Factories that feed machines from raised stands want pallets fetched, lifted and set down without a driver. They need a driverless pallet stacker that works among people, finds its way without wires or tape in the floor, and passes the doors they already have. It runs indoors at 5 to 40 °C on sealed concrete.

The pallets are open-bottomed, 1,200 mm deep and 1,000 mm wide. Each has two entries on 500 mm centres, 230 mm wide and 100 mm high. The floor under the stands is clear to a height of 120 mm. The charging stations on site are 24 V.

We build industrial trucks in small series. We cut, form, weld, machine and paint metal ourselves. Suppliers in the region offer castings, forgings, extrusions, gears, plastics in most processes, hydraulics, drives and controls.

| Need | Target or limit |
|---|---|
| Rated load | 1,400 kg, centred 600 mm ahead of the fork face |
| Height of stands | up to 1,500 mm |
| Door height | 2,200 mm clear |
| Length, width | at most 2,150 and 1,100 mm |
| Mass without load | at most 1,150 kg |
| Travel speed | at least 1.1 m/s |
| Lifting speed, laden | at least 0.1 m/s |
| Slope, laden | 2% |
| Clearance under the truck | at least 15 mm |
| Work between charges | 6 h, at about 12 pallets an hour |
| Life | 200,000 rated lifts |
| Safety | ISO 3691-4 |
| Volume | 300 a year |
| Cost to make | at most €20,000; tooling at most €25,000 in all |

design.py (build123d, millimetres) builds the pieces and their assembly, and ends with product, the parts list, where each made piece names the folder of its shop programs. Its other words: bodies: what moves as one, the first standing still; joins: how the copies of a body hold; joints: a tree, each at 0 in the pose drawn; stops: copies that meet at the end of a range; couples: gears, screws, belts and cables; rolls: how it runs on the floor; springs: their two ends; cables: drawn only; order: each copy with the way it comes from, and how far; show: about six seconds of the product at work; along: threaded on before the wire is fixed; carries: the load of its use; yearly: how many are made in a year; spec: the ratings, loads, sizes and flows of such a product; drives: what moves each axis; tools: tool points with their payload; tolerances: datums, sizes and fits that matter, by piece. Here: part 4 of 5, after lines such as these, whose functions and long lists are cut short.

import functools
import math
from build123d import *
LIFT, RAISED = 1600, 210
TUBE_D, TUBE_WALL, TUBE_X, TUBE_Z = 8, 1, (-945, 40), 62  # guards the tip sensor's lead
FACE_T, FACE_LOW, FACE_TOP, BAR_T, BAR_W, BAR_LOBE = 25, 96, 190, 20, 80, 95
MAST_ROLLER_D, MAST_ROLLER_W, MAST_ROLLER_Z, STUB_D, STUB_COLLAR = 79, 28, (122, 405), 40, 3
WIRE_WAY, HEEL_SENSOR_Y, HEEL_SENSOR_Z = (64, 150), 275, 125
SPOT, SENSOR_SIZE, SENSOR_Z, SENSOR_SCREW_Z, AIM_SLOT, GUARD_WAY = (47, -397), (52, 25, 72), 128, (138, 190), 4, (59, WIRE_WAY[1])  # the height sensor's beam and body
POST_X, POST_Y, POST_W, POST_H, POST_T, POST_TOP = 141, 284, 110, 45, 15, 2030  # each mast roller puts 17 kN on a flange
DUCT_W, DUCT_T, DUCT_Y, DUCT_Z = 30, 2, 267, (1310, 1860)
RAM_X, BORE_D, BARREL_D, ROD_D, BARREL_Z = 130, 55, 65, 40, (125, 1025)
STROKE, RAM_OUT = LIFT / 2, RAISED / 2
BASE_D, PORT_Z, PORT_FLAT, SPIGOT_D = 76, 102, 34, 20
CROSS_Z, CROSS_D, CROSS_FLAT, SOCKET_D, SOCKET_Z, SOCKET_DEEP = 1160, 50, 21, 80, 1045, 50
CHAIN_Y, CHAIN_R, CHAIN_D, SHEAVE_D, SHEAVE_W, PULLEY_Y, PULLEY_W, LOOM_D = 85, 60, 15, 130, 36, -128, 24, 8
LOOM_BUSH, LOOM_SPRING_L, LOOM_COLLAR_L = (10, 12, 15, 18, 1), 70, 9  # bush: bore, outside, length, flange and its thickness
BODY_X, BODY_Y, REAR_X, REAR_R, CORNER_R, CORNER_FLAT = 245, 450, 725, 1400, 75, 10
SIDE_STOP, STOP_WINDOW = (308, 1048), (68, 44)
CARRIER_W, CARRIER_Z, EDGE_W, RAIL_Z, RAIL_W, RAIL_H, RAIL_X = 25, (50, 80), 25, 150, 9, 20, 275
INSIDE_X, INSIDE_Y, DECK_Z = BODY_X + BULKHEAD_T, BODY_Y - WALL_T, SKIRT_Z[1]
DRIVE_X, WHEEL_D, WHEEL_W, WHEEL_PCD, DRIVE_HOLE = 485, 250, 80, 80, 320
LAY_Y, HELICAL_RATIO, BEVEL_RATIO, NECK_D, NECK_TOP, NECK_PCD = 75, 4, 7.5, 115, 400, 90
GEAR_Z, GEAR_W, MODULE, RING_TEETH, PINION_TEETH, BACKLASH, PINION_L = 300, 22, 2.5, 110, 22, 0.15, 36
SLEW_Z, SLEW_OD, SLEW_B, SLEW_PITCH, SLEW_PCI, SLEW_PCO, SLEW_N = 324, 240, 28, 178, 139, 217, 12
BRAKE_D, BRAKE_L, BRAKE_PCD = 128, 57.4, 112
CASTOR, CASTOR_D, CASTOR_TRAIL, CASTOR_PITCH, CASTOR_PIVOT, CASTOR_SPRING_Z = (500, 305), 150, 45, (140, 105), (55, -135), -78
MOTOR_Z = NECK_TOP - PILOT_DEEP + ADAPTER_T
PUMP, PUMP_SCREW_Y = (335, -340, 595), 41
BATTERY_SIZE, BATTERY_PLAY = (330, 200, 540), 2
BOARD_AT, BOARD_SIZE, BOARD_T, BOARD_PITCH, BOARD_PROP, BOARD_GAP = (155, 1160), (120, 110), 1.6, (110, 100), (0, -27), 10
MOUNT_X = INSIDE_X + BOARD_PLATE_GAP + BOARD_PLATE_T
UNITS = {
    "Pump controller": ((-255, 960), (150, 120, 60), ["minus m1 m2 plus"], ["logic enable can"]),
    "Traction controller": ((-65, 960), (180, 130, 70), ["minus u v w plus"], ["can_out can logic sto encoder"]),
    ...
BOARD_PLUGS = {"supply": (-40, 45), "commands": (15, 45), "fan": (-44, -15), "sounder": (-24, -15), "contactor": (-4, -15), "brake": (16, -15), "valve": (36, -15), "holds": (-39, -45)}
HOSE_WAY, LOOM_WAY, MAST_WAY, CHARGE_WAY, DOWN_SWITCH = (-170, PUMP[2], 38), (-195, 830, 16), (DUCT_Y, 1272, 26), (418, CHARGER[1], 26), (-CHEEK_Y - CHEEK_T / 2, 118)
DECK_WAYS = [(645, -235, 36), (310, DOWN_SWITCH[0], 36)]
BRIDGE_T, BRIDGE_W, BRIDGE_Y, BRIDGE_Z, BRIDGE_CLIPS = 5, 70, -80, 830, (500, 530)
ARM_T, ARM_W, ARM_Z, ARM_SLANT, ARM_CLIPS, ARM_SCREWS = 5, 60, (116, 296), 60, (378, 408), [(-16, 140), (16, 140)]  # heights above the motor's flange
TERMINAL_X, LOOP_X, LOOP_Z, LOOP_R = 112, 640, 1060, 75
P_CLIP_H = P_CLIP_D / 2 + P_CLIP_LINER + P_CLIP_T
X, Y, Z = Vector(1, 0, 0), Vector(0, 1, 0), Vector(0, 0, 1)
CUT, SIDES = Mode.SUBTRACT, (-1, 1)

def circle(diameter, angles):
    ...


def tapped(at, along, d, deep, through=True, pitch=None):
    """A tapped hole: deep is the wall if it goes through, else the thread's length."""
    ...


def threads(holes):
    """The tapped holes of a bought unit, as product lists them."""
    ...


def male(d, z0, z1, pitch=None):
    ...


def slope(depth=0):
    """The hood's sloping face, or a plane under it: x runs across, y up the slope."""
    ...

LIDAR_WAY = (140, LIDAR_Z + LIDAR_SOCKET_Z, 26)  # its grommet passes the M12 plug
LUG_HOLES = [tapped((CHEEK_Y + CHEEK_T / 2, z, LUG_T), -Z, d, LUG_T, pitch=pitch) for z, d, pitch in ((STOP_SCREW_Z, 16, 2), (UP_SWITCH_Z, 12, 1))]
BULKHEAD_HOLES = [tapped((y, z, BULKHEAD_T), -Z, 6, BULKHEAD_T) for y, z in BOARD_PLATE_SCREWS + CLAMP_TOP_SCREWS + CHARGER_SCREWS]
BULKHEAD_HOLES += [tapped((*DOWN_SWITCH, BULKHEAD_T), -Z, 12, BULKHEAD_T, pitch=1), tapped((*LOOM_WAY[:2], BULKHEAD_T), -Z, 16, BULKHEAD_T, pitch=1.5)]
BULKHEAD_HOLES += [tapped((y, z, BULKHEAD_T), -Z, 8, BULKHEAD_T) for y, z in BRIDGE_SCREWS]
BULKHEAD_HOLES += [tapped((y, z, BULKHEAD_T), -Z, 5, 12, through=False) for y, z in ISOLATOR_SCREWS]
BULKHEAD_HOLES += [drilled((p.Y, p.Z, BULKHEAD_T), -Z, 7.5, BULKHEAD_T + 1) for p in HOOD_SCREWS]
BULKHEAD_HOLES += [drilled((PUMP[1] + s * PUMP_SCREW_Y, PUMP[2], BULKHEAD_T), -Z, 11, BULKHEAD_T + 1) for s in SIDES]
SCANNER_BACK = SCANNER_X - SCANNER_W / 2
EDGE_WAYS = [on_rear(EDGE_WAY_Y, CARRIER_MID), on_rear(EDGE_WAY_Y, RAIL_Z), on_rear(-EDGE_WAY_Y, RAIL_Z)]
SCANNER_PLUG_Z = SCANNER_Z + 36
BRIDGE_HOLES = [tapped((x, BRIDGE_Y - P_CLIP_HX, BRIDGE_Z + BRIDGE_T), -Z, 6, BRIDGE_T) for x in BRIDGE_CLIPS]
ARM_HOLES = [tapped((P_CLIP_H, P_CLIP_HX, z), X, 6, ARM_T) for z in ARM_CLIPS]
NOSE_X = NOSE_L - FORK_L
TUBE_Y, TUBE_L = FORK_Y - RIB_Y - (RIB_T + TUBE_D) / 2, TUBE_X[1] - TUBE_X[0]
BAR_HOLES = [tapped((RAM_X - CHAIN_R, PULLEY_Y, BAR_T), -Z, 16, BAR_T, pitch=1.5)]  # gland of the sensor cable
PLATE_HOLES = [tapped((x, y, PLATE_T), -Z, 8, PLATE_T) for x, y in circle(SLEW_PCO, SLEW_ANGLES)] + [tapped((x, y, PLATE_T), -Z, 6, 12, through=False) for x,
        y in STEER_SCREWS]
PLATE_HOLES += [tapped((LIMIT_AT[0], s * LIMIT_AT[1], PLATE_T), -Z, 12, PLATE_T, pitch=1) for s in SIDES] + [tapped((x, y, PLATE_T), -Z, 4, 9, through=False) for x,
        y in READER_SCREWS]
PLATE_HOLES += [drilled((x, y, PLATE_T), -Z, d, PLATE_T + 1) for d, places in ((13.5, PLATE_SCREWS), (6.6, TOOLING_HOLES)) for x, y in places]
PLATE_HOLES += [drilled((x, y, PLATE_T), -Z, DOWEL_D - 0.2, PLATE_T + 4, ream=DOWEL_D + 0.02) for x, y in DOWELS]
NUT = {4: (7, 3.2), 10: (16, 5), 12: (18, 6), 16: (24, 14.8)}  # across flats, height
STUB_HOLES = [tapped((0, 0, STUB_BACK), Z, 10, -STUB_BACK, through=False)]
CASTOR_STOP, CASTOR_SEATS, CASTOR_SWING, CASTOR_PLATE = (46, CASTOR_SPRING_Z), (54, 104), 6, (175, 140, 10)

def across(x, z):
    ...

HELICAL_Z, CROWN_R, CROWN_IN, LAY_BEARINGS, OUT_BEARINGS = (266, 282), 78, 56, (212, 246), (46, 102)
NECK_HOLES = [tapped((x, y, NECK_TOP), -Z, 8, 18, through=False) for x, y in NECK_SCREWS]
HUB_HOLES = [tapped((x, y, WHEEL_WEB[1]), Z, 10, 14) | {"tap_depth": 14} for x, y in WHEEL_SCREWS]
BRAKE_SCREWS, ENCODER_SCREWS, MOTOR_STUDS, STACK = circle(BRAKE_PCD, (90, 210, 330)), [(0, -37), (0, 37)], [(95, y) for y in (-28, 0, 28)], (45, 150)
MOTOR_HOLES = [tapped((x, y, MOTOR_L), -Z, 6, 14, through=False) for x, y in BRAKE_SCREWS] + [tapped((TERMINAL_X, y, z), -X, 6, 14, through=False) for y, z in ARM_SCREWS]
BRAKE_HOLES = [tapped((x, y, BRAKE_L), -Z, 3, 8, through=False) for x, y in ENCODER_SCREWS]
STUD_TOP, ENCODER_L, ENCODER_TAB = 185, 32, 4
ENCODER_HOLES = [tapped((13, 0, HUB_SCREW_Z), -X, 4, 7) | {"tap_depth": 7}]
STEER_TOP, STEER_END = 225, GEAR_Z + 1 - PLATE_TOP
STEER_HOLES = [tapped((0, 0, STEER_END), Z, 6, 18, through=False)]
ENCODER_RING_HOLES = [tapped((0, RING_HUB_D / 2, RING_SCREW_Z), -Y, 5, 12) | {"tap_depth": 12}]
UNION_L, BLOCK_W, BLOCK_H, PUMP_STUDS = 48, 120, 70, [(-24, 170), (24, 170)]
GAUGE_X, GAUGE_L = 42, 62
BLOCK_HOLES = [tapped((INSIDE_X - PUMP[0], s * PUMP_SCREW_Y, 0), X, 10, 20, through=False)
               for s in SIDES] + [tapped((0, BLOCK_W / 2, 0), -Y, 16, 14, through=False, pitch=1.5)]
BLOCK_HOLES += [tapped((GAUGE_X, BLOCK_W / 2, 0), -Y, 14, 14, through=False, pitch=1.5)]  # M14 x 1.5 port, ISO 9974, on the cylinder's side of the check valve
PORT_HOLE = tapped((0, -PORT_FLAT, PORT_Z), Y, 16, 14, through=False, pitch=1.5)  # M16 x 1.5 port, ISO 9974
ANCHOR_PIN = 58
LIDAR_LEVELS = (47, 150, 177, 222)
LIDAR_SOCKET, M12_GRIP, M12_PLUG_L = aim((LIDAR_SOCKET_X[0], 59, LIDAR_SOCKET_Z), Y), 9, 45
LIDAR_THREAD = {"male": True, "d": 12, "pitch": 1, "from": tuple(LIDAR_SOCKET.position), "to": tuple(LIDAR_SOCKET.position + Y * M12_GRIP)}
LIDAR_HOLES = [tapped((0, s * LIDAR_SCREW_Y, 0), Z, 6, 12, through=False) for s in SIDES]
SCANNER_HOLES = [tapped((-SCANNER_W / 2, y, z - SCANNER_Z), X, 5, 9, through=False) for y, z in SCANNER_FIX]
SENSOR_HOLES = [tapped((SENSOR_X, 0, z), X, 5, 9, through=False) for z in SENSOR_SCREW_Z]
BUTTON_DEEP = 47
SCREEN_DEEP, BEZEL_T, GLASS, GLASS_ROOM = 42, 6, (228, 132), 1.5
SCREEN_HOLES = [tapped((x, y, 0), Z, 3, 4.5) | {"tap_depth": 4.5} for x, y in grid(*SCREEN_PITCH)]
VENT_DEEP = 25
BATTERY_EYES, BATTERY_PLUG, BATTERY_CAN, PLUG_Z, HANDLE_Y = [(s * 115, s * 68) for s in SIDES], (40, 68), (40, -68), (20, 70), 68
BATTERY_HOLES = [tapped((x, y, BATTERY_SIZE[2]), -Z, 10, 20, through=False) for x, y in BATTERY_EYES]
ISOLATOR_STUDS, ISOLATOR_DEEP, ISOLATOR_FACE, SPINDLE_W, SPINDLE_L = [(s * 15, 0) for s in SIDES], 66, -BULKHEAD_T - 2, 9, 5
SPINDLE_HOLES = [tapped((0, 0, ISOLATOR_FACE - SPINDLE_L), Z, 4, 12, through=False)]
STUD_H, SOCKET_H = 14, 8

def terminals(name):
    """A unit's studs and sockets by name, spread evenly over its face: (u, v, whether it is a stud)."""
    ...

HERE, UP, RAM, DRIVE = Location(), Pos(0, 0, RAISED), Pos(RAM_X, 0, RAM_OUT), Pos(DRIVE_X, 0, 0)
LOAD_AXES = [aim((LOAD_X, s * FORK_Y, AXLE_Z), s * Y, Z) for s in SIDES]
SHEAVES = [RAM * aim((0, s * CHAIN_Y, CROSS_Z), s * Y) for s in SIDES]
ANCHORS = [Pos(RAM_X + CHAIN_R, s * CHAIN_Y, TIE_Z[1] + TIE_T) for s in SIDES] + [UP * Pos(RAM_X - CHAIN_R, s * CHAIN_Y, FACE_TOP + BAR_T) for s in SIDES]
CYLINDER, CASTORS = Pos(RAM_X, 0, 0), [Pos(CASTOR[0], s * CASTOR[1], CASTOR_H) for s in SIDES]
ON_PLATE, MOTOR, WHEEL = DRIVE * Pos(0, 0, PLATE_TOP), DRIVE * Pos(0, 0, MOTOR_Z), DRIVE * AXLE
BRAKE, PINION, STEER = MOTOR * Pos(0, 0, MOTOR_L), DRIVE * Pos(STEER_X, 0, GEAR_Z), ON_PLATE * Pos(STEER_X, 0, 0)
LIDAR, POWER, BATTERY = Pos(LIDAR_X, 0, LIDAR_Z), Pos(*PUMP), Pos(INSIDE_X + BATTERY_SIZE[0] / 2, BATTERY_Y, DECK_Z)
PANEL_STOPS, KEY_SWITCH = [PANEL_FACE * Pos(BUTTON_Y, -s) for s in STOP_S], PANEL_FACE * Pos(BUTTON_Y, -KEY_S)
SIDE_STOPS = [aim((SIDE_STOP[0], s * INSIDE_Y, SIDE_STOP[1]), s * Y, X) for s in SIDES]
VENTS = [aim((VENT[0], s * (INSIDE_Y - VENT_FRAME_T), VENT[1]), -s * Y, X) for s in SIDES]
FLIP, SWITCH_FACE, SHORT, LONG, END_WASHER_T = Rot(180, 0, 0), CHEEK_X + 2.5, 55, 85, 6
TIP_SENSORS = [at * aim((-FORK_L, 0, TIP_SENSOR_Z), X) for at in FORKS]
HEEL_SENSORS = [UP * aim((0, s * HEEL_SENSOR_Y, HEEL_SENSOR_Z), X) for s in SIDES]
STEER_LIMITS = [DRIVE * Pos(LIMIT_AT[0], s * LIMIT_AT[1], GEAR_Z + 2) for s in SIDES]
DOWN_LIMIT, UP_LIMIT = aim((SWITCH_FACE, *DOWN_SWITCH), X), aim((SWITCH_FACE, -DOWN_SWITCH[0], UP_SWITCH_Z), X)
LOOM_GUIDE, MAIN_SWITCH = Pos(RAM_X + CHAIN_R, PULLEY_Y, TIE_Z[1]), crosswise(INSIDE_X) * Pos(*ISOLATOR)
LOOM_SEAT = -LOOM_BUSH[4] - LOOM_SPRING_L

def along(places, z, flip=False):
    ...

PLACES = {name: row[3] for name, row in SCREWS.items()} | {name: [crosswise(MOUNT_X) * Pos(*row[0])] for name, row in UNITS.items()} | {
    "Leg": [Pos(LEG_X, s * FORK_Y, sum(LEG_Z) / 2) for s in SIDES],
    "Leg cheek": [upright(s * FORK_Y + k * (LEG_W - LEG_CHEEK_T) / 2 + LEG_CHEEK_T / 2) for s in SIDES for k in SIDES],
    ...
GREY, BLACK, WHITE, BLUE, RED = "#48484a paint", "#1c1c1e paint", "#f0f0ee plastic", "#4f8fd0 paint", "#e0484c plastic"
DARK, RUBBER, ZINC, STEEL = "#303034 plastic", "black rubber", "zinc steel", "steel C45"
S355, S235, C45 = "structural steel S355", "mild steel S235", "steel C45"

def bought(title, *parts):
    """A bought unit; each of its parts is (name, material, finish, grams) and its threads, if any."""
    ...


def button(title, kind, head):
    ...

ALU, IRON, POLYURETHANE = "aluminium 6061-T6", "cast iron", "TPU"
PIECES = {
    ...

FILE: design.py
    **bought("spacer sleeve 6.4 x 12 x 12", ("Plate spacer", S235, ZINC, 8)),
    **bought("male-female hexagon standoff M3 x 10 + 6",
             ("Board standoff", "brass C360", "brass C360", 2, male(3, -6, 0) + threads([tapped((0, 0, BOARD_GAP), -Z, 3, 7, through=False)]))),
    **bought("slotted spring pin ISO 8752 5 x 40, heavy duty", ("Axle pin", "spring steel", "blackened steel", 4)),
    **bought("shaft circlip DIN 471 35 x 1.5, groove 33 x 1.6", ("Sheave circlip", "spring steel", "blackened steel", 4)),
    **bought("shaft circlip DIN 471 30 x 1.5, groove 28.6 x 1.6", ("Pulley circlip", "spring steel", "blackened steel", 3.3)),
    **bought("bore circlip DIN 472 80 x 2.5, groove 83.5 x 2.65", ("Sheave bore circlip", "spring steel", "blackened steel", 22)),
    **bought("polyurethane load roller 80 x 70 for 6204 bearings, 900 kg", ("Load roller core", S235, STEEL, 700),
             ("Load roller tyre", POLYURETHANE, "#c8691e plastic", 185)),
    **bought("adjustable combined mast bearing 79 x 28 on a weld-on stub, static 50 kN radial and 14 kN axial", ("Roller stub", S355, STEEL, 420, threads(STUB_HOLES)),
             ("Mast roller inner ring", "bearing steel 100Cr6", STEEL, 260), ("Mast roller", "bearing steel 100Cr6", STEEL, 530), ("Side roller holder", C45, STEEL, 90),
             ("Side roller", "bearing steel 100Cr6", STEEL, 52), ("Side roller screw", C45, "blackened steel", 22, male(10, -40, 0)),
             ("Side roller nut", S235, ZINC, 6, [male(10, 0, NUT[10][1])[0] | {"male": False}])),
    **bought("sprung swivel castor 150 x 50, polyurethane, 450 kg, preload 1.2 kN, plate 175 x 140", ("Castor plate", S235, ZINC, 2500),
             ("Castor fork", S235, ZINC, 3200), ("Castor arm", S235, ZINC, 1500),
             ("Castor wheel", POLYURETHANE, "#c8691e plastic", 2200), ("Castor spring", "spring steel", "#c0281e paint", 80)),
    **bought("polyurethane drive wheel 250 x 80, 93 Shore A, 1200 kg", ("Drive wheel rim", IRON, BLACK, 5200),
             ("Drive wheel tyre", POLYURETHANE, "#c8691e plastic", 1700)),
    **bought("upright helical-bevel wheel gearbox 30:1, 600 N m", ("Gearbox housing", IRON, BLACK, 26000, threads(NECK_HOLES)),
             ("Gearbox output shaft", "case-hardening steel 16MnCr5", STEEL, 3500, threads(HUB_HOLES)),
             ("Gearbox lay shaft", "case-hardening steel 16MnCr5", STEEL, 1600), ("Gearbox input shaft", "case-hardening steel 16MnCr5", STEEL, 650),
             ("Gearbox taper bearing", "bearing steel 100Cr6", STEEL, 320), ("Gearbox ball bearing", "bearing steel 100Cr6", STEEL, 70),
             ("Gearbox seal", "rubber NBR", RUBBER, 22)),
    **bought("AC traction motor 24 V 1.5 kW, 3000 rpm, 4.8 N m rated, 12 N m peak", ("Traction motor housing", "aluminium A356", ALU, 4200, threads(MOTOR_HOLES)),
             ("Traction motor stator", "electrical steel M400-50A", "copper", 7200), ("Traction motor rotor", C45, STEEL, 4700),
             ("Traction motor bearing", "bearing steel 100Cr6", STEEL, 105)),
    **bought("spring-applied brake 16 N m, 24 V, bore 20, 128 x 57.4, flange", ("Brake body", S235, ZINC, 3200, threads(BRAKE_HOLES)),
             ("Brake disc", C45, "blackened steel", 255)),
    **bought("safety encoder 58 with a hollow shaft 12, 1024 periods sine and cosine, two outputs, PL d", ("Motor encoder", ALU, ALU, 200),
             ("Motor encoder hub", "stainless steel 304", "stainless steel 304", 75, threads(ENCODER_HOLES))),
    **bought("bolted crossed roller bearing 115 x 240 x 28, static 135 kN", ("Slewing outer ring", "bearing steel 100Cr6", STEEL, 3700),
             ("Slewing inner ring", "bearing steel 100Cr6", STEEL, 3100)),
    **bought("servo motor 24 V 400 W with encoder and planetary gearhead 40:1", ("Steering motor", ALU, BLACK, 4300),
             ("Steering shaft", "alloy steel 42CrMo4", STEEL, 450, threads(STEER_HOLES))),
    **bought("magnetic encoder ring 115 x 150 on a keyed hub, absolute",
             ("Steering encoder ring", "stainless steel 430", "stainless steel 304", 1500, threads(ENCODER_RING_HOLES))),
    **bought("read head for an absolute magnetic ring, 24 V, two channels, PL d", ("Steering encoder reader", ALU, DARK, 55)),
    **bought("inductive sensor M12 x 1 x 85, 24 V, flush, range 4 mm", ("Limit switch", "brass C360", "chrome", 40, male(12, 0.5, LONG - 0.5, 1))),
    **bought("inductive sensor M12 x 1 x 55, 24 V, flush, range 4 mm", ("Top limit switch", "brass C360", "chrome", 28, male(12, 0.5, SHORT - 0.5, 1))),
    **bought("photoelectric sensor M12 x 1 x 55, 24 V", ("Fork sensor", "brass C360", "chrome", 28, male(12, 0.5, SHORT - 0.5, 1))),
    **bought("laser distance sensor 24 V, 0.05 to 4 m", ("Height sensor", "zinc", DARK, 260, threads(SENSOR_HOLES))),
    **bought("sensor junction box, 6 ports, IP67", ("Junction box", "PBT-GF30", DARK, 170)),
    **bought("hydraulic power unit 24 V 3 kW, 8.3 l/min, relief 16 MPa, 5 l tank", ("Valve block", ALU, ALU, 4600, threads(BLOCK_HOLES)),
             ("Pump motor", S235, BLACK, 11500), ("Oil tank", "HDPE", "#e6e2d2 plastic", 5100),
             ("Lowering valve", S235, DARK, 480)),
    **bought("pressure sensor 0 to 25 MPa, 24 V, two channels, PL d, M14 x 1.5 with sealing ring", ("Pressure sensor", "stainless steel 304", "stainless steel 304", 110, male(14, -11, 0, 1.5))),
    **bought("hose union M16 x 1.5 with sealing ring, 25 MPa", ("Hose union", S235, ZINC, 110, male(16, -11, 0, 1.5))),
    **bought("hose-burst valve in a union M16 x 1.5 with sealing ring, 25 MPa", ("Burst valve", S235, ZINC, 120, male(16, -11, 0, 1.5))),
    **bought("single-acting hydraulic lift cylinder 55/40 x 800, 25 MPa, foot spigot 20, port M16 x 1.5", ("Cylinder barrel", S355, BLACK, 8200, threads([PORT_HOLE])),
             ("Cylinder gland", C45, "blackened steel", 520), ("Gland bush", "phosphor bronze", "phosphor bronze", 60), ("Rod wiper", "rubber NBR", RUBBER, 6),
             ("Piston", C45, STEEL, 720), ("Piston seal", POLYURETHANE, "#2a62b8 plastic", 10), ("Guide ring", "phenolic laminate", DARK, 8),
             ("Piston rod", "hardened shaft steel", "chrome", 9070)),
    **bought("leaf chain anchor M16 for BL534, with pin", ("Chain anchor", "alloy steel 42CrMo4", "blackened steel", 280, male(16, -55, 30))),
    **bought("navigation lidar with a motor in its head, 360 degrees, 24 V 36 W, Ethernet", ("Lidar base", "aluminium A380", BLACK, 650, threads(LIDAR_HOLES) + [LIDAR_THREAD]),
             ("Lidar body", "aluminium A380", BLUE, 1250), ("Lidar display", "PC", "#1d3a26 plastic", 2),
             ("Lidar cap", "aluminium A380", "#38383c paint", 330), ("Lidar head", "PC", "#38383c plastic", 160), ("Lidar window", "PC", "#b8b4b8 plastic", 5)),
    **bought("safety laser scanner, 270 degrees, 8 field sets, 24 V 4 W", ("Scanner body", "aluminium A380", BLUE, 200, threads(SCANNER_HOLES)), ("Scanner window", "PC", DARK, 50)),
    **bought("pressure-sensitive safety edge 25 x 34, self-adhesive, cut to length", ("Bumper edge", "rubber EPDM", RUBBER, 900)),
    **bought("pressure-sensitive safety edge 9 x 20, self-adhesive, cut to length", ("Skirt edge", "rubber EPDM", RUBBER, 110)),
    **button("latching mushroom stop button for a 22 mm hole, head 40, two NC contacts", "Panel stop button", RED),
    **button("latching mushroom stop button for a 22 mm hole, head 30, two NC contacts", "Side stop button", RED),
    **button("on-off key switch for a 22 mm hole, 24 V 3 A", "Key switch", DARK),
    **bought("touchscreen 10.1 inch, 24 V 12 W, Ethernet", ("Touchscreen", "PC-ABS", "#2c2c2e plastic", 1100, threads(SCREEN_HOLES)),
             ("Touchscreen gasket", "rubber EPDM", RUBBER, 6), ("Touchscreen glass", "glass", "#38383a plastic", 150)),
    **bought("cabinet fan 120 mm with a brushless motor, 24 V 4 W", ("Fan frame", "PBT-GF30", DARK, 110), ("Fan rotor", "PBT-GF30", DARK, 60)),
    **bought("warning sounder 24 V 5 W, 120 x 120", ("Sounder", "ABS", DARK, 300)),
    **bought("LiFePO4 battery pack 24 V 304 Ah with BMS, cell protection, thermistors, CAN, handles and a two-pole 320 A plug",
             ("Battery", S235, "#2f4f7a paint", 70000, threads(BATTERY_HOLES)), ("Battery plug", "PA6-GF30", DARK, 450)),
    **bought("battery isolator switch 24 V 300 A, lockable", ("Isolator body", "PA6-GF30", DARK, 380, threads(SPINDLE_HOLES)), ("Isolator handle", "PA6", RED, 35)),
    **bought("charging contact block 24 V 60 A, two poles and a pair of pilots", ("Charging block", "PA6", DARK, 650), ("Pilot contact", "copper", "copper", 55),
             *[(f"{pole} contact", "copper", "copper", 105) for pole in ("Plus", "Minus")]),
    **bought("DC pump motor controller 24 V 200 A, CAN, logic supply, safe enable", ("Pump controller", ALU, DARK, 1300)),
    **bought("AC traction controller 24 V 200 A, CAN, logic supply, safe torque off", ("Traction controller", ALU, DARK, 2000)),
    **bought("DC contactor 250 A with a mirror contact, coil 24 V 14 W", ("Main contactor", "PA6-GF30", DARK, 750)),
    **bought("two-pole DC contactor 100 A, normally open, with a mirror contact, coil 24 V 7 W", ("Charge contactor", "PA6-GF30", DARK, 400)),
    **bought("precharge relay 24 V with a 10 ohm 50 W resistor", ("Precharge relay", ALU, DARK, 160)),
    **bought("fuse holder with a slow 250 A fuse", ("Fuse holder", "PA6-GF30", DARK, 190)),
    **bought("fuse holder with an 80 A fuse", ("Charge fuse", "PA6-GF30", DARK, 50)),
    **bought("fuse holder with a 15 A fuse", ("Control fuse", "PA6-GF30", DARK, 45)),
    **bought("fuse holder with a 30 A fuse", ("Steering fuse", "PA6-GF30", DARK, 45)),
    **bought("servo drive 24 V 20 A rated, 50 A peak, CAN, logic supply, safe torque off", ("Steering drive", ALU, DARK, 600)),
    **bought("fanless navigation computer 24 V 35 W, CAN and Ethernet", ("Navigation computer", ALU, ALU, 1600)),
    **bought("Wi-Fi client with antenna, power over Ethernet 4 W", ("Radio", "ABS", DARK, 200)),
    **bought("two-channel safety controller 24 V 10 W with a speed monitor, PL d", ("Safety controller", "PC", "#e8c020 plastic", 850)),
    **bought("isolated DC converter 24 V to 24 V, 240 W", ("Converter", ALU, ALU, 750)),
}
for name, holes in (("Drive plate", PLATE_HOLES), ("Bulkhead", BULKHEAD_HOLES), ("Carriage bar", BAR_HOLES), ("Stop lug", LUG_HOLES), ("Cable bridge", BRIDGE_HOLES),
                    ("Cable arm", ARM_HOLES)):
    PIECES[name]["threads"] = threads([h for h in holes if "tap" in h])


# ---------------------------------------------------------------- product: bodies, joins and joints
def each(*names):
    """All copies of the pieces; a name with its number is that copy."""
    return [copy for name in names for copy in ([f"{name}-{k + 1}" for k in range(len(PLACES[name]))] if name in PLACES else [name])]


def join(how, first, *others):
    """Joins the copies of first to those of each other piece, share and share alike."""
    a = each(first)
    return [[a[k * len(a) // n], b[k * len(b) // n], how] for b in map(each, others) for n in [max(len(a), len(b))] for k in range(n)]


def hinge(name, on, place, axis=None, **more):
    return {"name": name, "type": "hinge", "on": on, "moves": name, "at": tuple(place.position), "axis": tuple(Plane(place).z_dir if axis is None else axis), **more}


TWO, FOUR, P_CLIP_PARTS = (1, 2), (1, 2, 3, 4), ("band", "liner", "washer", "screw, thread lock")
BODIES = {
    "frame": ["Bulkhead-1"],
    "lift": each("Fork", "Fork nose", "Fork rib", "Heel bar", "Lead tube", "Carriage plate", "Carriage bar", "Carriage cheek", "Backrest hoop", "Sensor guard", "Guard ear",
                 "Height sensor", "Height sensor screw, thread lock", "Junction box", "Junction box screw", "Roller stub", "Mast roller inner ring",
                 "Side roller holder", "Side roller screw", "Side roller nut", "Fork sensor", "Sensor nut", "Carriage grommet", "Cable gland-2",
                 *[f"{name}-{k}" for name in ("Chain anchor", "Anchor nut", "Anchor lock nut") for k in (3, 4)]),
    "ram": each("Piston", "Piston seal", "Guide ring", "Piston rod", "Crosshead socket", "Crosshead shaft", "Crosshead set screw, thread lock",
                "Sheave bearing inner ring", "Sheave circlip", "Pulley circlip"),
    "steering": each("Slewing inner ring", "Ring gear", "Ring gear screw, thread lock", "Gearbox housing", "Gearbox screw, thread lock", "Gearbox taper bearing",
                     "Gearbox ball bearing", "Gearbox seal", "Neck key", "Steering encoder ring", "Ring set screw, thread lock", "Motor adapter",
                     "Adapter screw", "Traction motor housing", "Traction motor stator", "Traction motor bearing", "Motor screw", "Brake body", "Brake screw",
                     "Motor encoder", "Encoder screw", "Cable arm", "Arm screw, thread lock", *[f"P-clip {part}-{k}" for part in P_CLIP_PARTS for k in (3, 4)]),
    "pinion": each("Steering pinion", "Steering shaft", "Pinion washer", "Pinion screw, thread lock"),
    "traction": each("Gearbox output shaft", "Drive wheel rim", "Drive wheel tyre", "Wheel screw, thread lock"),
    "lay shaft": each("Gearbox lay shaft"),
    "rotor": each("Gearbox input shaft", "Traction motor rotor", "Brake disc", "Motor encoder hub", "Encoder set screw, thread lock"),
    "cable pulley": each("Cable pulley"),
    "fan": each("Fan rotor"),
    "lidar head": each("Lidar head", "Lidar window"),
    **{f"{name.lower()} {k}": [f"{name}-{k}"] for name in ("Mast roller", "Side roller") for k in FOUR},
    **{f"sheave {k}": [f"{name}-{k}" for name in ("Chain sheave", "Sheave bearing outer ring", "Sheave bore circlip")] for k in TWO},
    **{f"load roller {k}": [f"Load roller core-{k}", f"Load roller tyre-{k}", f"Roller bearing outer ring-{2 * k - 1}", f"Roller bearing outer ring-{2 * k}"]
       for k in TWO},
    **{f"castor swivel {k}": [f"Castor fork-{k}", f"Castor spring-{k}"] for k in TWO},
    **{f"castor {part} {k}": [f"Castor {part}-{k}"] for part in ("arm", "wheel") for k in TWO},
}
JOINS = [
    *join("weld", "Bulkhead", "Leg", "Mast foot", "Mast gusset", "Mast tie", "Base plate", "Drive cheek", "Side plate"),
    *join("weld", "Leg", "Leg cheek", "Mast foot", "Mast post"), *join("weld", "Leg nose", "Leg cheek"),
    *join("weld", "Mast post", "Mast gusset", "Mast tie-1", "Mast tie-2", "Head plate", "Head beam", "Stop lug"), *join("weld", "Mast post-2", "Cable duct"),
    *join("weld", "Head plate", "Head beam"), *join("weld", "Scanner bracket", "Scanner visor"),
    *join("weld", "Base plate", "Drive cheek", "Side plate", "Skirt", "Battery rail"), *join("weld", "Side plate", "Skirt", "Button plate", "Vent frame"),
    *join("weld", "Fork", "Fork nose", "Fork rib", "Carriage cheek"), *join("weld", "Lead tube-1", "Fork rib-2"), *join("weld", "Lead tube-2", "Fork rib-3"),
    *join("weld", "Heel bar", "Fork", "Fork rib", "Carriage cheek"),
    *join("weld", "Carriage plate", "Carriage bar", "Carriage cheek", "Backrest hoop"),
    *join("weld", "Carriage bar", "Carriage cheek", "Fork rib"), *join("weld", "Carriage cheek", "Backrest hoop", "Roller stub"),
    *join("weld", "Sensor guard", "Backrest hoop", "Guard ear"),
    *join("weld", "Crosshead socket", "Crosshead shaft"), *join("weld", "Tray floor", "Tray wall"),
    *join("weld", "Screen panel", "Panel stud"),
    *join("glue", "Hood", "Hood bracket", "Hood foot"), *join("glue", "Bumper carrier", "Bumper edge"), *join("glue", "Skirt", "Skirt edge"),
    *join("glue", "Battery clamp", "Battery pad"),
    # the sheet flows into the clinch nuts' grooves, and the slotted pins spring against their holes
    *join("press", "Tray floor", "Clinch nut"), *join("press", "Scanner bracket", "Scanner clinch nut"), *join("press", "Hood bracket", "Hood clinch nut"),
    *join("press", "Load roller core", "Roller bearing outer ring"), *join("press", "Axle pin", "Load axle"),
    *join("press", "Drive cheek", "Plate dowel"), *join("press", "Crosshead shaft", "Sheave bearing inner ring"),
    *join("press", "Chain sheave", "Sheave bearing outer ring"), *join("press", "Mast tie-2", "Loom bush"),
    # circlips are opened with pliers and spring into their grooves
    *join("snap", "Sheave bore circlip", "Chain sheave"), *join("snap", "Sheave circlip", "Crosshead shaft"),
    *join("snap", "Pulley circlip", "Crosshead shaft"),
    *join("snap", "Lidar grommet", "Tray floor"), *join("snap", "Bulkhead grommet", "Bulkhead"), *join("snap", "Hose grommet", "Bulkhead"),
    *join("snap", "Deck grommet", "Base plate"),
    *[[grommet, plate, "snap"] for grommet, plate in zip(each("Carriage grommet"), each("Fork rib", "Carriage cheek"))],
]
STEER_RANGE = 90  # the inductive switches trip at 92 degrees, and the lug meets its stop screws at 95
JOINTS = [
    {"name": "ram", "type": "slide", "on": "frame", "moves": "ram", "at": (RAM_X, 0, BARREL_Z[1]), "axis": (0, 0, 1), "range": [-RAM_OUT, STROKE - RAM_OUT]},
    {"name": "lift", "type": "slide", "on": "frame", "moves": "lift", "at": (POST_X, 0, RAISED + sum(MAST_ROLLER_Z) / 2), "axis": (0, 0, 1),
     "range": [-RAISED, LIFT - RAISED]},
    hinge("steering", "frame", DRIVE * Pos(0, 0, SLEW_Z + SLEW_B / 2), range=[-STEER_RANGE, STEER_RANGE]), hinge("pinion", "frame", PINION),
    hinge("traction", "steering", WHEEL), hinge("lay shaft", "steering", DRIVE * Pos(0, LAY_Y, LAY_BEARINGS[1])), hinge("rotor", "steering", MOTOR),
    hinge("cable pulley", "ram", PLACES["Cable pulley"][0], Y), hinge("lidar head", "frame", LIDAR * Pos(0, 0, LIDAR_LEVELS[2])), hinge("fan", "frame", VENTS[0]),
    *[hinge(f"mast roller {k}", "lift", PLACES["Mast roller"][k - 1], Y) for k in FOUR],
    *[hinge(f"side roller {k}", "lift", PLACES["Side roller"][k - 1], X) for k in FOUR],
    *[joint for k in TWO for joint in (
        hinge(f"sheave {k}", "ram", SHEAVES[k - 1], Y), hinge(f"load roller {k}", "frame", LOAD_AXES[k - 1], Y), hinge(f"castor swivel {k}", "frame", CASTORS[k - 1]),
        hinge(f"castor arm {k}", f"castor swivel {k}", CASTORS[k - 1] * across(*CASTOR_PIVOT), range=[0, CASTOR_SWING]),
        hinge(f"castor wheel {k}", f"castor arm {k}", PLACES["Castor wheel"][k - 1]))],
]

STOPS = [
    {"joint": "ram", "at": -RAM_OUT, "between": ["Piston-1", "Cylinder barrel-1"]}, {"joint": "ram", "at": STROKE - RAM_OUT, "between": ["Piston-1", "Cylinder gland-1"]},
    *[{"joint": f"castor arm {k}", "at": at, "between": [f"Castor arm-{k}", f"Castor fork-{k}"]} for k in TWO for at in (0, CASTOR_SWING)],
]
COUPLES = [
    {"follows": "lift", "drive": "ram", "ratio": 2, "cable": True},
    {"follows": "pinion", "drive": "steering", "ratio": -RING_TEETH / PINION_TEETH, "between": ["Steering pinion-1", "Ring gear-1"]},
    {"follows": "lay shaft", "drive": "traction", "ratio": BEVEL_RATIO, "between": ["Gearbox lay shaft-1", "Gearbox output shaft-1"], "unit": True},
    {"follows": "rotor", "drive": "lay shaft", "ratio": -HELICAL_RATIO, "between": ["Gearbox input shaft-1", "Gearbox lay shaft-1"], "unit": True},
    *[{"follows": f"mast roller {k}", "drive": "lift", "between": [f"Mast roller-{k}", f"Mast post-{(k + 1) // 2}"], "friction": True} for k in FOUR],
]


# ---------------------------------------------------------------- product: chains, hose and cables
def cable(d, finish, *way, radius=None):
    """A cable from corner to corner with its corners rounded; a name among the corners gives the body that carries the next ones, a number their radius."""
    body, radius, corners, radii = "frame", radius or 3.5 * d, [], []
    for item in way:
        if isinstance(item, str):
            body = item
        elif isinstance(item, (int, float)):
            radius = item
        else:
            corners, radii = [*corners, (body, Vector(item))], [*radii, radius]
    runs = [(b - a).normalized() for (_, a), (_, b) in zip(corners, corners[1:])]
    points = [(*corners[0], runs[0])]
    for (body, at), radius, before, after in zip(corners[1:], radii[1:], runs, runs[1:]):
        cut = radius * math.tan(math.radians(before.get_angle(after) / 2))
        points += [(body, at - before * cut, before), (body, at + after * cut, after)]
    points += [(*corners[-1], runs[-1])]
    points = [p for k, p in enumerate(points) if not k or (p[1] - points[k - 1][1]).length > 1]
    return {"d": d, "finish": finish, "through": [[body, [round(v, 1) for v in at], [round(v, 3) for v in run]] for body, at, run in points]}


def terminal(name, key, x):
    """A socket or power stud of a unit on the controller plate, and the corner in front of it at x."""
    (y, z), (_, _, deep), *_ = UNITS[name]
    u, v, stud = terminals(name)[key]
    return [(MOUNT_X + deep + (STUD_H if stud else SOCKET_H), y + u, z + v), (x, y + u, z + v)]


def plug(name, x=390):
    """The same for a plug on the output board."""
    y, z = (a + b for a, b in zip(BOARD_AT, BOARD_PLUGS[name]))
    return [(MOUNT_X + BOARD_GAP + BOARD_T, y, z), (x, y, z)]


def outlet(place, point, way, run):
    """A point of a placed piece, and the corner that lies run further along way."""
    return [(place * Pos(Vector(point) + way * k)).position for k in (0, run)]


def lead(d, start, *corners, end, finish=RUBBER):
    return cable(d, finish, *start, *corners, *reversed(end), radius=3.1 * d if d == MAIN else None)


def over_crosshead(y):
    return ["ram", *[(RAM_X + s * CHAIN_R, y, RAM_OUT + CROSS_Z + CHAIN_R) for s in (1, -1)]]


def steering_loop(d, y, v):
    """From the bridge's clips round the loop and down through the arm's, y beside the bundle's middle and v toward the loop's centre.
    610 mm lie free between the clips: at full lock they twist by 150 degrees a metre, of the 180 that the torsion-rated cables take."""
    low, high, x = BRIDGE_Z + BRIDGE_T + P_CLIP_H + v, LOOP_Z - v, DRIVE_X + v
    return [(BRIDGE_CLIPS[0] - 45, BRIDGE_Y + y, low), LOOP_R - v, (LOOP_X - v, BRIDGE_Y + y, low), (LOOP_X - v, BRIDGE_Y / 2 + y, high), (x, y, high),
            "steering", 3.2 * d, (x, y, MOTOR_Z + ARM_CLIPS[1]), (x, y, MOTOR_Z + ARM_CLIPS[0] - 36)]


def hood_loop(x, y):
    """Slack that lets the hood slide back before its plugs are pulled."""
    return [(x, y, BRIDGE_Z), (x - 60, y, BRIDGE_Z)]


def to_junction(side, x, z):
    return (x, side * 45, RAISED + WIRE_WAY[1] + z)


MAIN, HEAVY, MEDIUM, LIGHT, THIN, PLUS = 13, 10, 7, 5, 4, "#c0281e plastic"  # 50 and 25 mm2 cores, 10 and 4 mm2 cores or multi-core cables, sensor lead
PUMPS, TRACTION, BRANCH_FUSE, CONTACTOR, FUSE, STEERING, COMPUTER, RADIO, SAFETY, CONVERTER, PRECHARGE, CONTROL_FUSE, CHARGING, CHARGE_FUSE = (
    functools.partial(terminal, name) for name in UNITS)
PACK_MINUS, PACK_PLUS = (outlet(PLACES["Battery plug"][0], (0, s * 12, PLUG_Z[1]), Z, run) for s, run in zip(SIDES, (45, 70)))
ISOLATOR_OUT, ISOLATOR_IN = (outlet(MAIN_SWITCH, (*p, ISOLATOR_DEEP), Z, run) for p, run in zip(ISOLATOR_STUDS, (69, 45)))
RISERS = [(DECK_WAYS[0][0] + x, DECK_WAYS[0][1] + y) for x, y in circle(16, (0, 90, 180, 270))]
PHASE_LAY, SIGNAL_LAY = circle(11.6, (210, 90, 330)), circle(17, (30, 150, 270))  # the six cables in their bundle of 22
LOOM_SLACK = [(205, *LOOM_WAY[:2]), (205, LOOM_WAY[0], 760), (RAM_X + CHAIN_R, PULLEY_Y, 760)]  # hangs below the spring's collar
LOOM = cable(LOOM_D, RUBBER, *SAFETY("carriage", 428), (428, LOOM_WAY[0] + 25, 1050), (428, *LOOM_WAY[:2]), *LOOM_SLACK,
             *[at.position for at in along([LOOM_GUIDE], LOOM_SEAT - LOOM_COLLAR_L / 2) + along([LOOM_GUIDE], LOOM_SEAT / 2)], LOOM_GUIDE.position)
LOOM["through"] += cable(LOOM_D, RUBBER, LOOM_GUIDE.position, *over_crosshead(PULLEY_Y), "lift", (RAM_X - CHAIN_R, PULLEY_Y, RAISED + FACE_TOP + 60),
        radius=CHAIN_R)["through"][1:]
LOOM["through"] += cable(LOOM_D, RUBBER, "lift", (RAM_X - CHAIN_R, PULLEY_Y, RAISED + FACE_TOP + 60), (RAM_X - CHAIN_R, PULLEY_Y, RAISED + WIRE_WAY[1] - 14),
        (45, -75, RAISED + WIRE_WAY[1] - 14), to_junction(-1, 45, -14))["through"][1:]
CABLES = [
    # two BL534 leaf chains (7.4 kN each of 49), the DN6 pressure hose (40 MPa, bends to R50), and the carriage's sensor cable
    *[cable(CHAIN_D, "blackened steel", (ANCHORS[k] * Pos(0, 0, ANCHOR_PIN)).position, *over_crosshead(s * CHAIN_Y), "lift",
            (ANCHORS[k + 2] * Pos(0, 0, ANCHOR_PIN)).position, radius=CHAIN_R) for k, s in enumerate(SIDES)],
    cable(14, RUBBER, (PUMP[0], PUMP[1] + BLOCK_W / 2 + UNION_L, PUMP[2]), (PUMP[0], *HOSE_WAY[:2]), (RAM_X, *HOSE_WAY[:2]), (RAM_X, HOSE_WAY[0], PORT_Z),
          (RAM_X, -PORT_FLAT - UNION_L, PORT_Z), radius=60),
    LOOM,
    # power: plug, isolator, fuse, contactor, drives, motors
    lead(MAIN, PACK_PLUS, (ISOLATOR_IN[1].X, ISOLATOR_IN[1].Y, PACK_PLUS[1].Z), end=ISOLATOR_IN, finish=PLUS), lead(MAIN, ISOLATOR_OUT, end=FUSE("in", 400), finish=PLUS),
    lead(MAIN, FUSE("out", 415), end=CONTACTOR("in", 415), finish=PLUS), lead(MAIN, CONTACTOR("out", 424), end=TRACTION("plus", 424), finish=PLUS),
    lead(MAIN, TRACTION("plus", 423), (423, -95, 965), end=PUMPS("plus", 423), finish=PLUS),
    lead(MAIN, PACK_MINUS, (456, 180, 880), (456, -60, 875), end=TRACTION("minus", 456)), lead(MAIN, TRACTION("minus", 417), (417, -230, 885), end=PUMPS("minus", 417)),
    *[lead(HEAVY, PUMPS(key, 459), end=outlet(POWER, (76, *p), X, 48), finish=finish) for key, p, finish in zip(("m1", "m2"), PUMP_STUDS, (PLUS, RUBBER))],
    *[cable(HEAVY, "#e07020 plastic", *TRACTION(phase, 400), *steering_loop(HEAVY, *lay), *reversed(outlet(MOTOR, (*p, STUD_TOP), Z, 100)))
      for phase, lay, p in zip("uvw", PHASE_LAY, MOTOR_STUDS)],
    lead(LIGHT, CONTACTOR("out", 393), end=BRANCH_FUSE("in", 393), finish=PLUS), lead(LIGHT, BRANCH_FUSE("out", 366), end=STEERING("supply", 366), finish=PLUS),
    lead(LIGHT, TRACTION("minus", 388), (388, -60, 965), end=STEERING("supply", 388)),
    lead(12, outlet(STEER, (0, 14, STEER_TOP), Z, 175), (450, 90, 800), (450, 255, 835), end=STEERING("motor", 450)),  # four 4 mm2 cores
    lead(MEDIUM, outlet(STEER, (0, -14, STEER_TOP), Z, 205), (420, 45, 810), (425, 305, 830), end=STEERING("encoder", 425)),
    # precharge, and charging: fuse, contactor, then two 10 mm2 cores to the poles; the pilots' two-core lead goes to the safety controller
    lead(LIGHT, CONTROL_FUSE("out", 373), end=PRECHARGE("in", 373), finish=PLUS), lead(LIGHT, PRECHARGE("out", 388), end=CONTACTOR("out", 388), finish=PLUS),
    lead(MEDIUM, FUSE("in", 371), (371, 183, 830), end=CHARGE_FUSE("in", 371), finish=PLUS), lead(MEDIUM, CHARGE_FUSE("out", 380), end=CHARGING("plus", 380), finish=PLUS),
    lead(MEDIUM, CHARGING("minus", 401), (401, 105, 862), (401, -90, 870), end=TRACTION("minus", 401)),
    *[lead(MEDIUM, [(BODY_X - 4, y, CHARGE_WAY[1] - 2), (x, y, CHARGE_WAY[1] - 2)], (x, y, 862), (x, 200, 862), (430, 130, z), end=CHARGING(key, 430), finish=finish)
      for y, x, z, key, finish in ((CHARGE_WAY[0] - 4, 535, 800, "pad_plus", PLUS), (CHARGE_WAY[0] + 4, 545, 812, "pad_minus", RUBBER))],
    lead(THIN, [(BODY_X - 4, CHARGE_WAY[0], CHARGE_WAY[1] + 5), (524, CHARGE_WAY[0], CHARGE_WAY[1] + 5)], (524, CHARGE_WAY[0], 900), end=SAFETY("pilot", 402)),
    # control supply and network
    lead(LIGHT, FUSE("in", 358), end=CONTROL_FUSE("in", 358), finish=PLUS), lead(LIGHT, CONTROL_FUSE("out", 382), end=CONVERTER("input", 382), finish=PLUS),
    lead(LIGHT, TRACTION("minus", 406), end=CONVERTER("input", 406)),
    lead(LIGHT, CONVERTER("computer", 418), (418, 0, 1250), end=COMPUTER("supply", 418)), lead(LIGHT, CONVERTER("safety", 392), end=SAFETY("supply", 392)),
    lead(MEDIUM, CONVERTER("board", 419), end=plug("supply", 419)),
    *[lead(LIGHT, CONVERTER(key, x), end=drive("logic", x)) for key, drive, x in (("pump", PUMPS, 372), ("traction", TRACTION, 386), ("steering", STEERING, 372))],
    lead(LIGHT, COMPUTER("radio", 372), end=RADIO("network", 372)), lead(LIGHT, COMPUTER("safety", 394), end=SAFETY("computer", 394)),
    lead(LIGHT, COMPUTER("traction", 388), end=TRACTION("can", 388)), lead(LIGHT, TRACTION("can_out", 416), end=PUMPS("can", 416)),
    lead(LIGHT, COMPUTER("steering", 378), end=STEERING("can", 378)),
    lead(LIGHT, outlet(BATTERY, (*BATTERY_CAN, BATTERY_SIZE[2] + 12), Z, 130), end=COMPUTER("battery", 398)),
    # safe outputs: torque off on each drive, the contactors' mirror contacts, precharge and charging
    *[lead(LIGHT, SAFETY(key, x), end=unit(socket, x)) for key, unit, socket, x in (
        ("traction_sto", TRACTION, "sto", 396), ("pump_enable", PUMPS, "enable", 410), ("steering_sto", STEERING, "sto", 399), ("mirror", CONTACTOR, "mirror", 394),
        ("precharge", PRECHARGE, "coil", 437), ("charging", CHARGING, "coil", 393), ("charge_mirror", CHARGING, "mirror", 408))],
    # outputs of the board
    lead(MEDIUM, SAFETY("commands", 407), end=plug("commands", 407)), lead(THIN, plug("contactor", 393), end=CONTACTOR("coil", 393)),
    lead(LIGHT, SAFETY("holds", 398), end=plug("holds", 398)),
    lead(LIGHT, plug("valve", 369), (480, -255, 1000), (480, -255, 760), end=outlet(PLACES["Lowering valve"][0], (0, -32, 32), -Y, 40)),
    cable(LIGHT, RUBBER, *plug("brake", 360), (435, -20, 975), *steering_loop(LIGHT, *SIGNAL_LAY[0]), (DRIVE_X - 70, 70, 715),
          *reversed(outlet(BRAKE, (*circle(BRAKE_D, [135])[0], 42), Vector(-1, 1).normalized(), 35))),
    *[lead(THIN, plug(name, x), (x, s * 400, 1060), end=outlet(vent, (60, 0, VENT_DEEP / 2), X, 31)) for name, s, vent, x in zip(("fan", "sounder"), SIDES, VENTS, (439, 356))],
    # encoders and limit switches
    *[cable(LIGHT, RUBBER, *start, *steering_loop(LIGHT, *lay), *reversed(outlet(BRAKE, (-21, y, BRAKE_L + ENCODER_L), Z, 30)))
      for start, lay, y in ((TRACTION("encoder", 384), SIGNAL_LAY[2], 5), (SAFETY("speed", 424), SIGNAL_LAY[1], -8))],
    lead(LIGHT, outlet(PLACES["Pressure sensor"][0], (0, 0, GAUGE_L), Z, 68), (PUMP[0] + GAUGE_X, -150, 780), (436, -150, 830), (436, -150, 1060), end=SAFETY("load", 436)),
    lead(THIN, outlet(ON_PLATE, (108, 0, 13), X, 40), (DRIVE_X + 148, 45, 700), (DRIVE_X + 100, 45, 1000), end=SAFETY("angle", 384)),
    *[lead(THIN, outlet(at, (0, 0, LONG), Z, run), end=STEERING(key, x)) for at, run, key, x in zip(STEER_LIMITS, (600, 520), ("limit_1", "limit_2"), (381, 351))],
    lead(THIN, outlet(DOWN_LIMIT, (0, 0, LONG), Z, DECK_WAYS[1][0] - SWITCH_FACE - LONG), (*DECK_WAYS[1][:2], 700), (404, -165, 790), (404, -165, 1060),
         end=SAFETY("down", 404)),
    lead(THIN, outlet(UP_LIMIT, (0, 0, SHORT), Z, 16), (258, DUCT_Y + 6, 1895), (205, DUCT_Y + 6, 1888), (205, DUCT_Y + 6, MAST_WAY[1] - 4),
         (391, DUCT_Y + 6, MAST_WAY[1] - 4), end=SAFETY("up", 391)),
    lead(MEDIUM, outlet(PLACES["Lidar plug"][0], (0, 0, M12_PLUG_L), Z, LIDAR_WAY[0] - LIDAR_SOCKET.position.Y - M12_PLUG_L), (238, *LIDAR_WAY[:2]), (228, 190, 1888), (215, DUCT_Y - 4, 1888),
         (215, DUCT_Y - 4, MAST_WAY[1] + 2), (387, DUCT_Y - 4, MAST_WAY[1] + 2), (387, -150, MAST_WAY[1] + 2), end=COMPUTER("lidar", 387)),
    # stop circuit and panel
    *[lead(LIGHT, outlet(at, (0, 0, -BUTTON_DEEP), -Z, 25), (x, s * (INSIDE_Y - BUTTON_DEEP - 25), SIDE_STOP[1]), end=SAFETY(key, x))
      for at, s, key, x in zip(SIDE_STOPS, SIDES, ("side_1", "side_2"), (400, 400))],
    *[lead(LIGHT, outlet(at, (0, 0, -BUTTON_DEEP), -Z, 25), *hood_loop(*loop), end=SAFETY(key, x))
      for at, loop, key, x in zip(PANEL_STOPS, ((610, 120), (630, 75)), ("stop_2", "stop_1"), (390, 388))],
    lead(LIGHT, outlet(KEY_SWITCH, (0, 0, -BUTTON_DEEP), -Z, 25), *hood_loop(570, 170), end=CONVERTER("key", 351)),
    lead(MEDIUM, outlet(PLACES["Touchscreen"][0], (-90, 0, -SCREEN_DEEP), -Z, 32), *hood_loop(590, -140), end=COMPUTER("screen", 383)),
    *[lead(THIN, [p + way * out, p - way * 40], *via, (*at, 165), (*at, 900), end=SAFETY(f"edge_{k}", x))
      for (p, way), out, via, at, k, x in zip(EDGE_WAYS, (CARRIER_W, 0, 0), ([], [], [(672, -180, 165)]), RISERS, (1, 2, 3), (414, 385, 390))],
    lead(LIGHT, [(SCANNER_BACK, 0, SCANNER_PLUG_Z), (662, 0, SCANNER_PLUG_Z)], (*RISERS[3], SCANNER_PLUG_Z), (*RISERS[3], 900), end=SAFETY("scanner", 397)),
    # sensors on the carriage
    *[cable(THIN, RUBBER, "lift", *outlet(at, (0, 0, SHORT), Z, 35), *[(x, s * y, RAISED + TUBE_Z) for x, y in ((NOSE_X - 10, TUBE_Y), (66, TUBE_Y), (66, 140))],
            (36, s * 140, RAISED + WIRE_WAY[1] + 14), to_junction(s, 36, 14)) for at, s in zip(TIP_SENSORS, SIDES)],
    *[cable(THIN, RUBBER, "lift", *outlet(at, (0, 0, SHORT), Z, 19), *[(x, s * y, RAISED + WIRE_WAY[1] + 2) for x, y in ((74, HEEL_SENSOR_Y), (66, 250), (66, 160), (50, 120))],
            to_junction(s, 50, 2)) for at, s in zip(HEEL_SENSORS, SIDES)],
    cable(THIN, RUBBER, "lift", *[(GUARD_WAY[0], y, RAISED + GUARD_WAY[1]) for y in (SPOT[1] + SENSOR_SIZE[1] / 2, -160)], (42, -120, RAISED + GUARD_WAY[1]), to_junction(-1, 42, 0)),
]


# ---------------------------------------------------------------- product: order of assembly
def put(*names, way=None, travel=60, own=Z, **more):
    """Steps that bring the pieces in together, from way or else from their own direction own; copies that come the same way share a step."""
    steps = {}
    for k, copy in enumerate(first := each(names[0])):
        name, number = copy.rsplit("-", 1) if copy[0] != "@" else (None, None)
        comes = way if way is not None else (Location(PLACES[name][int(number) - 1]) * Pos(own)).position - PLACES[name][int(number) - 1].position
        share = [c for other in map(each, names) for c in other[k * len(other) // len(first):(k + 1) * len(other) // len(first)]]
        steps.setdefault(tuple(round(v, 4) + 0 for v in comes), []).extend(share)
    return [{"put": share, "from": comes, "travel": travel, **more} for comes, share in steps.items()]


def group(name, *steps):
    return [{"group": name, "steps": [step for some in steps for step in some]}]


def start(*names):
    return [{"put": each(*names)}]


def moved(names, *path):
    return [{"put": each(*names), "path": [tuple(p) for p in path]}]


def button_steps(kind):
    return put(f"{kind} body", f"{kind} head", travel=30) + put(f"{kind} nut", own=-Z, travel=25) + put(f"{kind} contacts", own=-Z, travel=20)


ORDER = [step for steps in (
    # the welded frame
    start("Bulkhead"), put("Leg", way=-X), put("Mast foot", way=Z, travel=100), put("Leg cheek", way=-X), put("Leg nose", way=-X), put("Mast post", way=Z),
    put("Mast gusset-1", way=-Y), put("Mast gusset-2", way=Y),
    put("Mast tie-1", way=Z, travel=1400), put("Mast tie-2", way=Z, travel=1150), put("Cable duct", way=X), put("Stop lug", way=X),
    put("Head beam", way=X), put("Head plate", way=X, travel=120),
    put("Base plate", way=X), put("Drive cheek", way=Z), put("Battery rail", way=Z), put("Side plate-1", way=-Y), put("Side plate-2", way=Y),
    put("Skirt", way=X, travel=260),
    put("Button plate", own=-Z), put("Vent frame"),
    # bumper, wheels and scanner
    put("Bumper carrier", way=X, travel=520), put("Bumper screw"), put("Bumper edge", way=X, travel=560), put("Skirt edge-1", way=(X - Y).normalized()),
    put("Skirt edge-2", way=(X + Y).normalized()),
    put("Height target", way=-Y), put("Target screw"),
    *[group(f"roller {k}", start(f"Load roller core-{k}", f"Load roller tyre-{k}"),
            *[put(f"Roller bearing outer ring-{j}", f"Roller bearing inner ring-{j}", travel=30) + put(f"Roller spacer-{j}", travel=20) for j in (2 * k - 1, 2 * k)])
      + put(f"@roller {k}", way=Z, travel=100) for k in TWO],
    put("Load axle", travel=120), put("Axle pin", way=-Z),
    put("Castor plate", "Castor fork", "Castor arm", "Castor wheel", "Castor spring", way=-Z, travel=230), put("Castor screw, thread lock"),
    group("scanner", start("Scanner bracket"), put("Scanner visor", way=X), put("Scanner clinch nut", travel=12), put("Scanner body", "Scanner window", way=X, travel=80),
          put("Scanner screw")),
    put("@scanner", way=X, travel=130), put("Scanner bracket screw"),
    # drive and steering
    put("Steering stop screw", travel=30), put("Plate dowel", travel=30),
    group("gearbox", start("Gearbox housing", "Gearbox input shaft", "Gearbox lay shaft", "Gearbox output shaft", "Gearbox taper bearing", "Gearbox ball bearing", "Gearbox seal"),
          put("Ring gear", way=Z, travel=120), put("Gearbox screw, thread lock")),
    group("drive", start("Drive plate"), put("Slewing outer ring", "Slewing inner ring", way=-Z), put("Slewing ring screw, thread lock"), put("@gearbox", way=-Z, travel=130),
          put("Ring gear screw, thread lock"),
          put("Drive wheel rim", "Drive wheel tyre", way=-Y, travel=160), put("Wheel screw, thread lock"), put("Neck key", travel=20), put("Steering encoder ring", way=Z),
          put("Ring set screw, thread lock", travel=25), put("Steering encoder reader", way=Z), put("Reader screw"),
          put("Motor adapter", way=Z), put("Adapter screw"),
          put("Traction motor housing", "Traction motor stator", "Traction motor rotor", "Traction motor bearing", way=Z, travel=90), put("Motor screw"),
          put("Brake body", "Brake disc", way=Z, travel=100), put("Brake screw", travel=80), put("Motor encoder", "Motor encoder hub", way=Z), put("Encoder screw"),
          put("Encoder set screw, thread lock", travel=20), put("Cable arm", way=X), put("Arm screw, thread lock"),
          put("Steering motor", "Steering shaft", way=Z, travel=90), put("Steering motor screw"), put("Steering pinion", way=-Z), put("Pinion washer", way=-Z),
          put("Pinion screw, thread lock"),
          *[put(f"Limit switch-{k}", travel=90) + put(f"Switch nut-{k}") for k in TWO]),
    moved(["@drive"], Z * 250, X * 520), put("Drive plate screw"),
    put("Cable bridge", way=X), put("Bridge screw"), put("P-clip band", "P-clip liner", travel=40), put("P-clip washer", travel=20), put("P-clip screw, thread lock", travel=20),
    # cylinder, carriage and crosshead
    group("cylinder", start("Cylinder barrel", "Cylinder gland", "Gland bush", "Rod wiper", "Piston", "Piston seal", "Guide ring", "Piston rod"), put("Burst valve")),
    moved(["@cylinder"], Z * 20, -X * 300), put("Cylinder strap", way=-X), put("Strap screw"),
    *[group(f"rib {k}", start(f"Fork rib-{k + 1}"), put(f"Lead tube-{k}", way=-s * Y, travel=20))
      + group(f"fork {k}", start(f"Fork-{k}"), put(f"@rib {k}", way=-Z, travel=180), put(f"Fork rib-{3 * k - 2}", way=-Z, travel=180),
              put(f"Heel bar-{k}", way=Z, travel=130), put(f"Fork nose-{k}", way=-X, travel=200))
      for k, s in zip(TWO, SIDES)],
    group("carriage", start("Carriage plate"), put("Carriage bar", way=Z), put("Carriage cheek", way=X, travel=100), *[put(f"@fork {k}", way=-Z, travel=130) for k in TWO],
          put("Backrest hoop", way=Z, travel=500), put("Sensor guard", way=-Y), put("Guard ear", way=-Y),
          put("Roller stub"), put("Mast roller inner ring", "Mast roller"), put("Side roller holder", "Side roller"), put("Side roller screw"), put("Side roller nut"),
          put("Carriage grommet", own=-Z, travel=25), put("Cable gland-2", travel=20),
          *[put(f"Fork sensor-{k}", travel=70) + put(f"Sensor nut-{k}") for k in FOUR], put("Junction box"), put("Junction box screw"),
          put("Height sensor", way=X, travel=80), put("Height sensor screw, thread lock")),
    put("@carriage", way=Z, travel=1820), put("Carriage stop screw, thread lock"),
    group("sheave 1", start("Chain sheave-1"), put("Sheave bearing outer ring-1", "Sheave bearing inner ring-1"), put("Sheave bore circlip-1")),
    group("sheave 2", start("Chain sheave-2"), put("Sheave bearing outer ring-2", "Sheave bearing inner ring-2"), put("Sheave bore circlip-2")),
    group("crosshead", start("Crosshead shaft"), put("Crosshead socket", way=-Z), put("@sheave 1", way=-Y, travel=100), put("@sheave 2", way=Y),
          put("Sheave circlip", travel=70), put("Cable pulley", way=-Y), put("Pulley circlip")),
    put("@crosshead", way=Z, travel=900), put("Crosshead set screw, thread lock"),
    *[group(f"anchor {k}", start(f"Chain anchor-{k}"), put(f"Anchor lock nut-{k}", own=-Z, travel=80)) + put(f"@anchor {k}", way=Z, travel=70) for k in FOUR],
    moved(["Anchor nut-1", "Anchor nut-2"], -Z * 45, -X * 250), put("Anchor nut-3", travel=45), put("Anchor nut-4", travel=45),
    put("Limit switch-3", travel=90), put("Switch nut-3"), put("Top limit switch", own=-Z), moved(["Switch nut-4"], X * 35, -Z * 100),
    put("Loom bush", way=-Z, travel=25), put("Loom spring", way=-Z), put("Loom collar", way=-Z),
    # power unit, battery, electrics and lidar
    button_steps("Side stop button"), put("Fan frame", "Fan rotor", travel=40), put("Sounder", travel=40), put("Vent screw"), put("Cable gland-1"),
    put("Bulkhead grommet", own=-Z, travel=30), put("Hose grommet", own=-Z, travel=30), put("Deck grommet", own=-Z, travel=35),
    put("Valve block", "Pump motor", "Oil tank", "Lowering valve", way=X, travel=500), put("Power unit screw"), put("Hose union"), put("Pressure sensor"),
    put("Charging block", "Plus contact", "Pilot contact", "Minus contact"), put("Charging block screw"), put("Isolator body"), put("Isolator screw"), put("Isolator handle", own=-Z),
    put("Isolator handle screw"),
    group("battery", start("Battery", "Battery plug"), put("Battery eye")), put("@battery", way=X, travel=480),
    group("clamp", start("Battery clamp"), put("Battery pad", travel=30)), moved(["@clamp"], Z * 10, X * 480), put("Clamp screw"),
    group("controls", start("Controller plate"), *[put(name) for name in UNITS], put("Unit screw"), put("Board standoff"), put("Output board"), put("Board screw")),
    put("Plate spacer"), put("@controls", way=X, travel=500), put("Controller plate screw"),
    group("lidar", start(*[f"Lidar {part}" for part in ("base", "body", "display", "cap", "head", "window")]), put("Lidar seat", way=-Z), put("Lidar screw")),
    group("tray", start("Tray floor"), put("Clinch nut"), put("Tray wall", way=X, travel=180), put("Levelling spring", travel=120), put("@lidar", way=Z, travel=100),
          put("Levelling screw, thread lock")),
    put("@tray", way=X), put("Tray screw"), put("Lidar grommet", way=-X, travel=25), put("Lidar plug", travel=20),
    # hood
    group("panel", start("Screen panel"), put("Panel stud"), put("Touchscreen", "Touchscreen gasket", "Touchscreen glass"), put("Screen screw"),
          button_steps("Panel stop button"), button_steps("Key switch")),
    group("hood", start("Hood"), put("Hood bracket", way=-X), put("Hood clinch nut", travel=12), put("Hood foot", way=-Z), put("@panel", way=slope().z_dir, travel=90),
          put("Panel washer"), put("Panel nut")),
    put("Hood peg"), put("@hood", way=X, travel=520), put("Hood screw"),
) for step in steps]

PAYLOAD, LOAD_CENTRE = 1400, 600
product = {
    "name": "Driverless pallet stacker 1400 kg",
    "yearly": 300,
    "pieces": PIECES,
    "bodies": BODIES,
    "joins": JOINS,
    "joints": JOINTS,
    "stops": STOPS,
    "couples": COUPLES,
    "springs": [{"copy": f"Castor spring-{k}",
                 **{end: [f"castor {part} {k}", tuple((CASTORS[k - 1] * Pos(x, 0, CASTOR_SPRING_Z)).position)] for end, part,
                    x in zip(("from", "to"), ("arm", "swivel"), CASTOR_SEATS)}} for k in TWO]
               + [{"copy": "Loom spring-1", **{end: ["frame", tuple((LOOM_GUIDE * Pos(0, 0, z)).position)] for end, z in (("from", -LOOM_BUSH[4]), ("to", LOOM_SEAT))}}],
